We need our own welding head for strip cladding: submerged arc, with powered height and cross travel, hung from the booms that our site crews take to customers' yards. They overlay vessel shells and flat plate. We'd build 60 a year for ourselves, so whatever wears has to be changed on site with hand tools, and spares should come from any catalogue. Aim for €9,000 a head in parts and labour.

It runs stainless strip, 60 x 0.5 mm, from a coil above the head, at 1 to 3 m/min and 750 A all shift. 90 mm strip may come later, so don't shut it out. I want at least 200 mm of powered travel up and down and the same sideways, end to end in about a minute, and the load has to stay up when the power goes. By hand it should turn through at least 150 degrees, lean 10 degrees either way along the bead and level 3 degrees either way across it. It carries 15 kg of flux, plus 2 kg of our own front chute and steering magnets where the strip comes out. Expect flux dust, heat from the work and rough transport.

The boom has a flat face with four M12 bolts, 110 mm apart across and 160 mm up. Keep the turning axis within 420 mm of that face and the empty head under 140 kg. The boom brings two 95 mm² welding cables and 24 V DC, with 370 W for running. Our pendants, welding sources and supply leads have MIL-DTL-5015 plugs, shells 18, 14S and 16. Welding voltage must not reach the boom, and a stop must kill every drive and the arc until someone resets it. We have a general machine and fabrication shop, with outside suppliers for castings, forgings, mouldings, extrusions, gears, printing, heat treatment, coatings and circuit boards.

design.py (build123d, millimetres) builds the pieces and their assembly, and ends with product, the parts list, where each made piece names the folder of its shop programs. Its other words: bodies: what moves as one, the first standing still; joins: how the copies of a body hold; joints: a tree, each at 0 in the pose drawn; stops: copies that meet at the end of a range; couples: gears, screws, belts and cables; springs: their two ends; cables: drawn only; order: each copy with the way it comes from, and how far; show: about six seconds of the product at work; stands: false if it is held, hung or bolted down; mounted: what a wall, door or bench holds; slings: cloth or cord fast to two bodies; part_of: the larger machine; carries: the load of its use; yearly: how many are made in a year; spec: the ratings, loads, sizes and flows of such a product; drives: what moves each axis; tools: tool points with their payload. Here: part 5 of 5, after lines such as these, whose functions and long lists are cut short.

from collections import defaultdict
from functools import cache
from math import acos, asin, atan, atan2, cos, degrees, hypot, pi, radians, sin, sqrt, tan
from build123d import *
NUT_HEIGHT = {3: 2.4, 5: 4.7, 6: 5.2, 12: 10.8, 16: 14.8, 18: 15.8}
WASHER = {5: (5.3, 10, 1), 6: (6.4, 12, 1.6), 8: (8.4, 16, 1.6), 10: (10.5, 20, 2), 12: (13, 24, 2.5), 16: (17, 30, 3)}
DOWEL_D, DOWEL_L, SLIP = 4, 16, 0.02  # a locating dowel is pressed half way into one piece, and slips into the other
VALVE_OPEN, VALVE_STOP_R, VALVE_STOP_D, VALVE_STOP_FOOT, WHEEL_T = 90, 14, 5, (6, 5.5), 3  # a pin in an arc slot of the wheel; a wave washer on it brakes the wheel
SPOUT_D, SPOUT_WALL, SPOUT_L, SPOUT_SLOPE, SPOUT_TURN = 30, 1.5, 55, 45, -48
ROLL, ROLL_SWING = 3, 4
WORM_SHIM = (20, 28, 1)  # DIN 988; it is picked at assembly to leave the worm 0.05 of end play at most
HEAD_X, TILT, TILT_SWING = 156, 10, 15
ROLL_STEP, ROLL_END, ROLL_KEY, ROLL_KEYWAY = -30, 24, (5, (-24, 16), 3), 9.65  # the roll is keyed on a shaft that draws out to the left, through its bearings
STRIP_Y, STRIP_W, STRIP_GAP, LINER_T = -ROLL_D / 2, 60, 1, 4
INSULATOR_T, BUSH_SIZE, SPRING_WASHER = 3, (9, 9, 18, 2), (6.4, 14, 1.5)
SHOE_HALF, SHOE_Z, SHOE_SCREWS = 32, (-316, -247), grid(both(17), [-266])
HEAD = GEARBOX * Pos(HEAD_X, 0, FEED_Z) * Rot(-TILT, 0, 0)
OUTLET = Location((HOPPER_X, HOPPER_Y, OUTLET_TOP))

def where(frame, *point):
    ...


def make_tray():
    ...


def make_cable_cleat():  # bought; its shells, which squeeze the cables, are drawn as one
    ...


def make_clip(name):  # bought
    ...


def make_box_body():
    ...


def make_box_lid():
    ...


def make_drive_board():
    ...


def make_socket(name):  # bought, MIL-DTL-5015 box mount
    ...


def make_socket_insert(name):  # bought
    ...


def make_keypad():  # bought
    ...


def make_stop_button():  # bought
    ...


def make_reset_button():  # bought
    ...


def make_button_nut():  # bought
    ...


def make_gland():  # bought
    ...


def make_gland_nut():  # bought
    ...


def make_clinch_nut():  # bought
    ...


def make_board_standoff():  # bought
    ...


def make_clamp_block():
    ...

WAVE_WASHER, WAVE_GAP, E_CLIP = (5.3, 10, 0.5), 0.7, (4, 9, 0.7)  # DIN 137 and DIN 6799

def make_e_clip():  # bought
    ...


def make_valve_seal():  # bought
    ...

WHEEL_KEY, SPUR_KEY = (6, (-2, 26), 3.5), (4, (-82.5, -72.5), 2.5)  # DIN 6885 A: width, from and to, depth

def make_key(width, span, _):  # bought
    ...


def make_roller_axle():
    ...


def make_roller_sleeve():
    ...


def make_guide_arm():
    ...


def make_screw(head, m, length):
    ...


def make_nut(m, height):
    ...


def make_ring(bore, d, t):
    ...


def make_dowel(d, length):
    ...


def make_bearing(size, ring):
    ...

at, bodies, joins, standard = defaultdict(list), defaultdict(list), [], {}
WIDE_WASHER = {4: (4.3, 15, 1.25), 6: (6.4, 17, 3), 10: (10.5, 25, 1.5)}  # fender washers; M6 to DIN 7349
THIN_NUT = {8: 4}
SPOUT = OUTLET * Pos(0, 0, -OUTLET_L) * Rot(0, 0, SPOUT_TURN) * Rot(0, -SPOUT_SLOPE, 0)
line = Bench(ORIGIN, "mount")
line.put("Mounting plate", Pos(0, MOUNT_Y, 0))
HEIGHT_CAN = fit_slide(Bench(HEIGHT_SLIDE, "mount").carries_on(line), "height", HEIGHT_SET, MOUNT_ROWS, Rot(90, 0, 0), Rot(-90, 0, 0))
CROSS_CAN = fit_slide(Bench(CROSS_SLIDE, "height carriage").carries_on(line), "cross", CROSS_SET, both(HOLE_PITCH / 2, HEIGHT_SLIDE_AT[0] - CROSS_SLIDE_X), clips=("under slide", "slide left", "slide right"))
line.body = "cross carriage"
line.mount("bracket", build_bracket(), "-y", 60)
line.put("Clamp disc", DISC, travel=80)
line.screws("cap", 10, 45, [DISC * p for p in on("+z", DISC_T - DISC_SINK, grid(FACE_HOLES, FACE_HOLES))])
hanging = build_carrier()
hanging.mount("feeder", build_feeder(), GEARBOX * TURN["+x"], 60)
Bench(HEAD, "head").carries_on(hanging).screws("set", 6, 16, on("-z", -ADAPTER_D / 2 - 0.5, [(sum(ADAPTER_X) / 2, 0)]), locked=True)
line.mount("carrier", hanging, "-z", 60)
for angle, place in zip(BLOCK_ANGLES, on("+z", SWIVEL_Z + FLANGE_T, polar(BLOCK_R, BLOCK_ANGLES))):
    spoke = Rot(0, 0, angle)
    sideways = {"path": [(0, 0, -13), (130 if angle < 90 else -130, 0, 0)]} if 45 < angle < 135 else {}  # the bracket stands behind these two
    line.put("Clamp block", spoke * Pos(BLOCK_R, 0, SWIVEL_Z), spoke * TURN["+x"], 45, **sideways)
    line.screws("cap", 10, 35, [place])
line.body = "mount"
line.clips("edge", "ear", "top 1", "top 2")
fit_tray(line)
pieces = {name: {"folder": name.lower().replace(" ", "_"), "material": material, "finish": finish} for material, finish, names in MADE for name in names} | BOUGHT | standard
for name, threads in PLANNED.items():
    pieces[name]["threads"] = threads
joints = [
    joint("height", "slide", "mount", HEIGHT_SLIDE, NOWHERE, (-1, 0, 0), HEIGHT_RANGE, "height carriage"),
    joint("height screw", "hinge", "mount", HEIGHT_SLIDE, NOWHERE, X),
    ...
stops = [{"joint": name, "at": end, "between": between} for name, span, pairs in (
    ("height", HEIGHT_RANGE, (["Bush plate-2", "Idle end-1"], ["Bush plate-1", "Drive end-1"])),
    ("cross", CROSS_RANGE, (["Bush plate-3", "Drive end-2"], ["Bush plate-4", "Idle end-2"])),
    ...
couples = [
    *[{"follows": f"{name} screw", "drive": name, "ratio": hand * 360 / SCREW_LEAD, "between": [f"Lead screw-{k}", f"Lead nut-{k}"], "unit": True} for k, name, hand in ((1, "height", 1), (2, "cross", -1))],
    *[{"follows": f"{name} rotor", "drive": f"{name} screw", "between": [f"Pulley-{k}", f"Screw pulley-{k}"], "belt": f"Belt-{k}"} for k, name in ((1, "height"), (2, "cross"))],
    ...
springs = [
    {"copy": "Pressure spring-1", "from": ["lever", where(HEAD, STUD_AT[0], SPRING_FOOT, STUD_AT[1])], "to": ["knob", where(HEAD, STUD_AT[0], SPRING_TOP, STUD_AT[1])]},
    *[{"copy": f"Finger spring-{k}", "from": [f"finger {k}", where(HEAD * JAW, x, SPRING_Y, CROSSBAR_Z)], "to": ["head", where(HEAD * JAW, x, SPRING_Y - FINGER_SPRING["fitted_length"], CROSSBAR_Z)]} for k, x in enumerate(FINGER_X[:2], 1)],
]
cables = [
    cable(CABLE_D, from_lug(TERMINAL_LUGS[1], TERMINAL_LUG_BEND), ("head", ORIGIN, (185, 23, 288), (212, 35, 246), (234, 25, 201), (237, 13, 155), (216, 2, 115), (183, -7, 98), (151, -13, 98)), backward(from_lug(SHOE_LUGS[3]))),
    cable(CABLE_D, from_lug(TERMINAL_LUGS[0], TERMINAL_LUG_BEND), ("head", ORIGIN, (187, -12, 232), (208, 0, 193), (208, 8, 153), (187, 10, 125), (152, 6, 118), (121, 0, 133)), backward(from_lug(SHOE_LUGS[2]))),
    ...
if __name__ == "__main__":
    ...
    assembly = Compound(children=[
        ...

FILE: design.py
        *[place * make_guide_arm() for place in at["Guide arm"]],  # Guide arm
        *[place * make_roller_axle() for place in at["Roller axle"]],  # Roller axle
        *[place * make_roller_sleeve() for place in at["Roller sleeve"]],  # Roller sleeve
        *[place * make_clamp_block() for place in at["Clamp block"]],  # Clamp block
        *[place * make_clip("Cable clip") for place in at["Cable clip"]],  # Cable clip
        *[place * make_clip("Twin clip") for place in at["Twin clip"]],  # Twin clip
        *[place * make_clip("Lead clip") for place in at["Lead clip"]],  # Lead clip
        *[place * make_clip("Sensor clip") for place in at["Sensor clip"]],  # Sensor clip
        *[place * make_tray() for place in at["Tray"]],  # Tray
        *[place * make_cable_cleat() for place in at["Cable cleat"]],  # Cable cleat
        *[place * make_box_body() for place in at["Box body"]],  # Box body
        *[place * make_socket("Supply") for place in at["Supply socket"]],  # Supply socket
        *[place * make_socket_insert("Supply") for place in at["Supply insert"]],  # Supply insert
        *[place * make_socket("Source") for place in at["Source socket"]],  # Source socket
        *[place * make_socket_insert("Source") for place in at["Source insert"]],  # Source insert
        *[place * make_socket("Pendant") for place in at["Pendant socket"]],  # Pendant socket
        *[place * make_socket_insert("Pendant") for place in at["Pendant insert"]],  # Pendant insert
        *[place * make_gland_nut() for place in at["Gland nut"]],  # Gland nut
        *[place * make_drive_board() for place in at["Drive board"]],  # Drive board
        *[place * make_box_lid() for place in at["Box lid"]],  # Box lid
        *[place * make_keypad() for place in at["Keypad"]],  # Keypad
        *[place * make_stop_button() for place in at["Stop button"]],  # Stop button
        *[place * make_reset_button() for place in at["Reset button"]],  # Reset button
        *[place * make_button_nut() for place in at["Button nut"]],  # Button nut
        *[place * make_bearing("6001", "inner") for place in at["Bearing 6001 inner"]],  # Bearing 6001 inner
        *[place * make_bearing("6001", "outer") for place in at["Bearing 6001 outer"]],  # Bearing 6001 outer
        *[place * make_bearing("6002", "inner") for place in at["Bearing 6002 inner"]],  # Bearing 6002 inner
        *[place * make_bearing("6002", "outer") for place in at["Bearing 6002 outer"]],  # Bearing 6002 outer
        *[place * make_bearing("6004", "inner") for place in at["Bearing 6004 inner"]],  # Bearing 6004 inner
        *[place * make_bearing("6004", "outer") for place in at["Bearing 6004 outer"]],  # Bearing 6004 outer
        *[place * make_bearing("7001", "inner") for place in at["Bearing 7001 inner"]],  # Bearing 7001 inner
        *[place * make_bearing("7001", "outer") for place in at["Bearing 7001 outer"]],  # Bearing 7001 outer
        *[place * make_bearing("7201", "inner") for place in at["Bearing 7201 inner"]],  # Bearing 7201 inner
        *[place * make_bearing("7201", "outer") for place in at["Bearing 7201 outer"]],  # Bearing 7201 outer
        *[place * make_screw("hex", 8, 30) for place in at["Black bolt M8x30"]],  # Black bolt M8x30
        *[place * make_screw("pan", 3, 8) for place in at["Black pan screw M3x8"]],  # Black pan screw M3x8
        *[place * make_board_standoff() for place in at["Board stand-off"]],  # Board stand-off
        *[place * make_screw("hex", 6, 16) for place in at["Bolt M6x16"]],  # Bolt M6x16
        *[place * make_screw("hex", 6, 20) for place in at["Bolt M6x20"]],  # Bolt M6x20
        *[place * make_screw("hex", 12, 20) for place in at["Bolt M12x20"]],  # Bolt M12x20
        *[place * make_nut(16, NUT_HEIGHT[16]) for place in at["Brass nut M16"]],  # Brass nut M16
        *[place * make_screw("cap", 5, 10) for place in at["Bright cap screw M5x10"]],  # Bright cap screw M5x10
        *[place * make_screw("cap", 5, 25) for place in at["Bright cap screw M5x25"]],  # Bright cap screw M5x25
        *[place * make_screw("cap", 6, 10) for place in at["Bright cap screw M6x10"]],  # Bright cap screw M6x10
        *[place * make_screw("cap", 6, 16) for place in at["Bright cap screw M6x16"]],  # Bright cap screw M6x16
        *[place * make_screw("cap", 6, 20) for place in at["Bright cap screw M6x20"]],  # Bright cap screw M6x20
        *[place * make_screw("cap", 6, 25) for place in at["Bright cap screw M6x25"]],  # Bright cap screw M6x25
        *[place * make_screw("cap", 6, 30) for place in at["Bright cap screw M6x30"]],  # Bright cap screw M6x30
        *[place * make_screw("cap", 6, 35) for place in at["Bright cap screw M6x35"]],  # Bright cap screw M6x35
        *[place * make_screw("cap", 6, 50) for place in at["Bright cap screw M6x50"]],  # Bright cap screw M6x50
        *[place * make_screw("cap", 8, 20) for place in at["Bright cap screw M8x20"]],  # Bright cap screw M8x20
        *[place * make_screw("countersunk", 4, 12) for place in at["Bright countersunk screw M4x12"]],  # Bright countersunk screw M4x12
        *[place * make_screw("countersunk", 5, 16) for place in at["Bright countersunk screw M5x16"]],  # Bright countersunk screw M5x16
        *[place * make_screw("pan", 4, 8) for place in at["Bright pan screw M4x8"]],  # Bright pan screw M4x8
        *[place * make_screw("pan", 5, 10) for place in at["Bright pan screw M5x10"]],  # Bright pan screw M5x10
        *[place * make_screw("set", 8, 16) for place in at["Bright set screw M8x16"]],  # Bright set screw M8x16
        *[place * make_screw("button", 6, 20) for place in at["Button screw M6x20"]],  # Button screw M6x20
        *[place * make_screw("button", 8, 10) for place in at["Button screw M8x10"]],  # Button screw M8x10
        *[place * make_screw("cap", 4, 8) for place in at["Cap screw M4x8"]],  # Cap screw M4x8
        *[place * make_screw("cap", 4, 10) for place in at["Cap screw M4x10"]],  # Cap screw M4x10
        *[place * make_screw("cap", 4, 12) for place in at["Cap screw M4x12"]],  # Cap screw M4x12
        *[place * make_screw("cap", 4, 50) for place in at["Cap screw M4x50"]],  # Cap screw M4x50
        *[place * make_screw("cap", 5, 8) for place in at["Cap screw M5x8"]],  # Cap screw M5x8
        *[place * make_screw("cap", 5, 10) for place in at["Cap screw M5x10"]],  # Cap screw M5x10
        *[place * make_screw("cap", 5, 16) for place in at["Cap screw M5x16"]],  # Cap screw M5x16
        *[place * make_screw("cap", 5, 20) for place in at["Cap screw M5x20"]],  # Cap screw M5x20
        *[place * make_screw("cap", 5, 65) for place in at["Cap screw M5x65"]],  # Cap screw M5x65
        *[place * make_screw("cap", 6, 12) for place in at["Cap screw M6x12"]],  # Cap screw M6x12
        *[place * make_screw("cap", 6, 16) for place in at["Cap screw M6x16"]],  # Cap screw M6x16
        *[place * make_screw("cap", 6, 20) for place in at["Cap screw M6x20"]],  # Cap screw M6x20
        *[place * make_screw("cap", 6, 30) for place in at["Cap screw M6x30"]],  # Cap screw M6x30
        *[place * make_screw("cap", 8, 20) for place in at["Cap screw M8x20"]],  # Cap screw M8x20
        *[place * make_screw("cap", 8, 25) for place in at["Cap screw M8x25"]],  # Cap screw M8x25
        *[place * make_screw("cap", 8, 30) for place in at["Cap screw M8x30"]],  # Cap screw M8x30
        *[place * make_screw("cap", 10, 25) for place in at["Cap screw M10x25"]],  # Cap screw M10x25
        *[place * make_screw("cap", 10, 30) for place in at["Cap screw M10x30"]],  # Cap screw M10x30
        *[place * make_screw("cap", 10, 35) for place in at["Cap screw M10x35"]],  # Cap screw M10x35
        *[place * make_screw("cap", 10, 45) for place in at["Cap screw M10x45"]],  # Cap screw M10x45
        *[place * make_screw("cap", 10, 70) for place in at["Cap screw M10x70"]],  # Cap screw M10x70
        *[place * make_screw("cap", 12, 25) for place in at["Cap screw M12x25"]],  # Cap screw M12x25
        *[place * make_clinch_nut() for place in at["Clinch nut"]],  # Clinch nut
        *[place * make_screw("countersunk", 4, 12) for place in at["Countersunk screw M4x12"]],  # Countersunk screw M4x12
        *[place * make_screw("countersunk", 6, 20) for place in at["Countersunk screw M6x20"]],  # Countersunk screw M6x20
        *[place * make_screw("countersunk", 6, 25) for place in at["Countersunk screw M6x25"]],  # Countersunk screw M6x25
        *[place * make_screw("countersunk", 8, 25) for place in at["Countersunk screw M8x25"]],  # Countersunk screw M8x25
        *[place * make_dowel(DOWEL_D, DOWEL_L) for place in at["Dowel"]],  # Dowel
        *[place * make_e_clip() for place in at["E-clip"]],  # E-clip
        *[place * make_gland() for place in at["Gland"]],  # Gland
        *[place * make_dowel(3, 20) for place in at["Guide pin"]],  # Guide pin
        *[place * make_bearing("623", "whole") for place in at["Guide roller"]],  # Guide roller
        *[place * make_nut(3, NUT_HEIGHT[3]) for place in at["Nut M3"]],  # Nut M3
        *[place * make_nut(5, NUT_HEIGHT[5]) for place in at["Nut M5"]],  # Nut M5
        *[place * make_nut(6, NUT_HEIGHT[6]) for place in at["Nut M6"]],  # Nut M6
        *[place * make_nut(12, NUT_HEIGHT[12]) for place in at["Nut M12"]],  # Nut M12
        *[place * make_screw("pan", 3, 5) for place in at["Pan screw M3x5"]],  # Pan screw M3x5
        *[place * make_screw("pan", 3, 8) for place in at["Pan screw M3x8"]],  # Pan screw M3x8
        *[place * make_screw("pan", 4, 8) for place in at["Pan screw M4x8"]],  # Pan screw M4x8
        *[place * make_key(*ROLL_KEY) for place in at["Roll key"]],  # Roll key
        *[place * make_screw("set", 6, 10) for place in at["Set screw M6x10"]],  # Set screw M6x10
        *[place * make_screw("set", 6, 12) for place in at["Set screw M6x12"]],  # Set screw M6x12
        *[place * make_screw("set", 6, 16) for place in at["Set screw M6x16"]],  # Set screw M6x16
        *[place * make_screw("set", 6, 20) for place in at["Set screw M6x20"]],  # Set screw M6x20
        *[place * make_ring(*SPRING_WASHER) for place in at["Spring washer"]],  # Spring washer
        *[place * make_key(*SPUR_KEY) for place in at["Spur key"]],  # Spur key
        *[place * make_dowel(6, 16) for place in at["Stop pin"]],  # Stop pin
        *[place * make_screw("rod", 5, 35) for place in at["Stud M5x35"]],  # Stud M5x35
        *[place * make_screw("rod", 6, 40) for place in at["Stud M6x40"]],  # Stud M6x40
        *[place * make_screw("rod", 10, 80) for place in at["Stud M10x80"]],  # Stud M10x80
        *[place * make_screw("rod", 16, 75) for place in at["Stud M16x75"]],  # Stud M16x75
        *[place * make_ring(15.1, 21, 2) for place in at["Support washer"]],  # Support washer
        *[place * make_nut(8, THIN_NUT[8]) for place in at["Thin nut M8"]],  # Thin nut M8
        *[place * make_valve_seal() for place in at["Valve seal"]],  # Valve seal
        *[place * make_ring(*WASHER[5]) for place in at["Washer M5"]],  # Washer M5
        *[place * make_ring(*WASHER[6]) for place in at["Washer M6"]],  # Washer M6
        *[place * make_ring(*WASHER[10]) for place in at["Washer M10"]],  # Washer M10
        *[place * make_ring(*WASHER[12]) for place in at["Washer M12"]],  # Washer M12
        *[place * make_ring(*WASHER[16]) for place in at["Washer M16"]],  # Washer M16
        *[place * make_ring(*WAVE_WASHER) for place in at["Wave washer"]],  # Wave washer
        *[place * make_key(*WHEEL_KEY) for place in at["Wheel key"]],  # Wheel key
        *[place * make_ring(*WIDE_WASHER[4]) for place in at["Wide washer M4"]],  # Wide washer M4
        *[place * make_ring(*WIDE_WASHER[6]) for place in at["Wide washer M6"]],  # Wide washer M6
        *[place * make_ring(*WIDE_WASHER[10]) for place in at["Wide washer M10"]],  # Wide washer M10
        *[place * make_ring(*WORM_SHIM) for place in at["Worm shim"]],  # Worm shim
    ])

product = {
    "name": "Strip cladding head for submerged arc welding, on a powered height and cross slide",
    "yearly": 60,
    "pieces": pieces,
    "bodies": dict(bodies),
    "joins": joins,
    "joints": joints,
    "stops": stops,
    "couples": couples,
    "springs": springs,
    "slings": [[f"Braid-{k}", "head", f"finger {k}"] for k in (1, 2)],
    "cables": cables,
    "drives": [
        *[{"joint": name, "by": [f"Slide gearbox-{k}", f"Slide motor shaft-{k}"], "rated": 2300, "peak": 3000, "speed": 5.2} for k, name in ((1, "height"), (2, "cross"))],
        {"joint": "feed", "by": ["Feed motor-1", "Feed armature-1"], "rated": 25, "peak": 50, "speed": 136},
    ],
    "tools": [{"on": "Fixed shoe-1", "at": where(HEAD, 0, STRIP_Y, SHOE_Z[0]), "payload_kg": 2}, {"on": "Hopper outlet-1", "at": where(OUTLET, 0, 0, 250), "payload_kg": 15}],  # front chute and magnets; flux
    "order": line.steps,
    "show": [
        {"move": {"swivel": 90, "tilt": TILT, "roll": -ROLL}, "seconds": 1.2},
        {"move": {"height": -100, "valve": VALVE_OPEN}, "seconds": 1.2},
        {"move": {"cross": 100, "feed": 360}, "seconds": 2, "steady": True},
        {"move": {"height": 0, "valve": 0}, "seconds": 1},
        {"move": {"cross": 0, "swivel": 0, "tilt": 0, "roll": 0}, "seconds": 1.2},
    ],
    "stands": False,
    "mounted": ["Mounting plate-1"],
    "part_of": "welding column and boom",
    "carries": [{"on": ["Hopper outlet-1"], "newtons": 150}],  # a full hopper
    "spec": {"grams": 126000,
             "volts": 24, "watts": 370, "mates": [["Mounting plate-1", "M12"]],
             "flows": [{"of": "granular flux", "bar": 0, "in": where(OUTLET, 0, 0, -3), "out": where(SPOUT, 0, 0, 3 - SPOUT_L), "open": {"valve": VALVE_OPEN}, "shut": {"valve": 0}, "bore": 10}]},
}
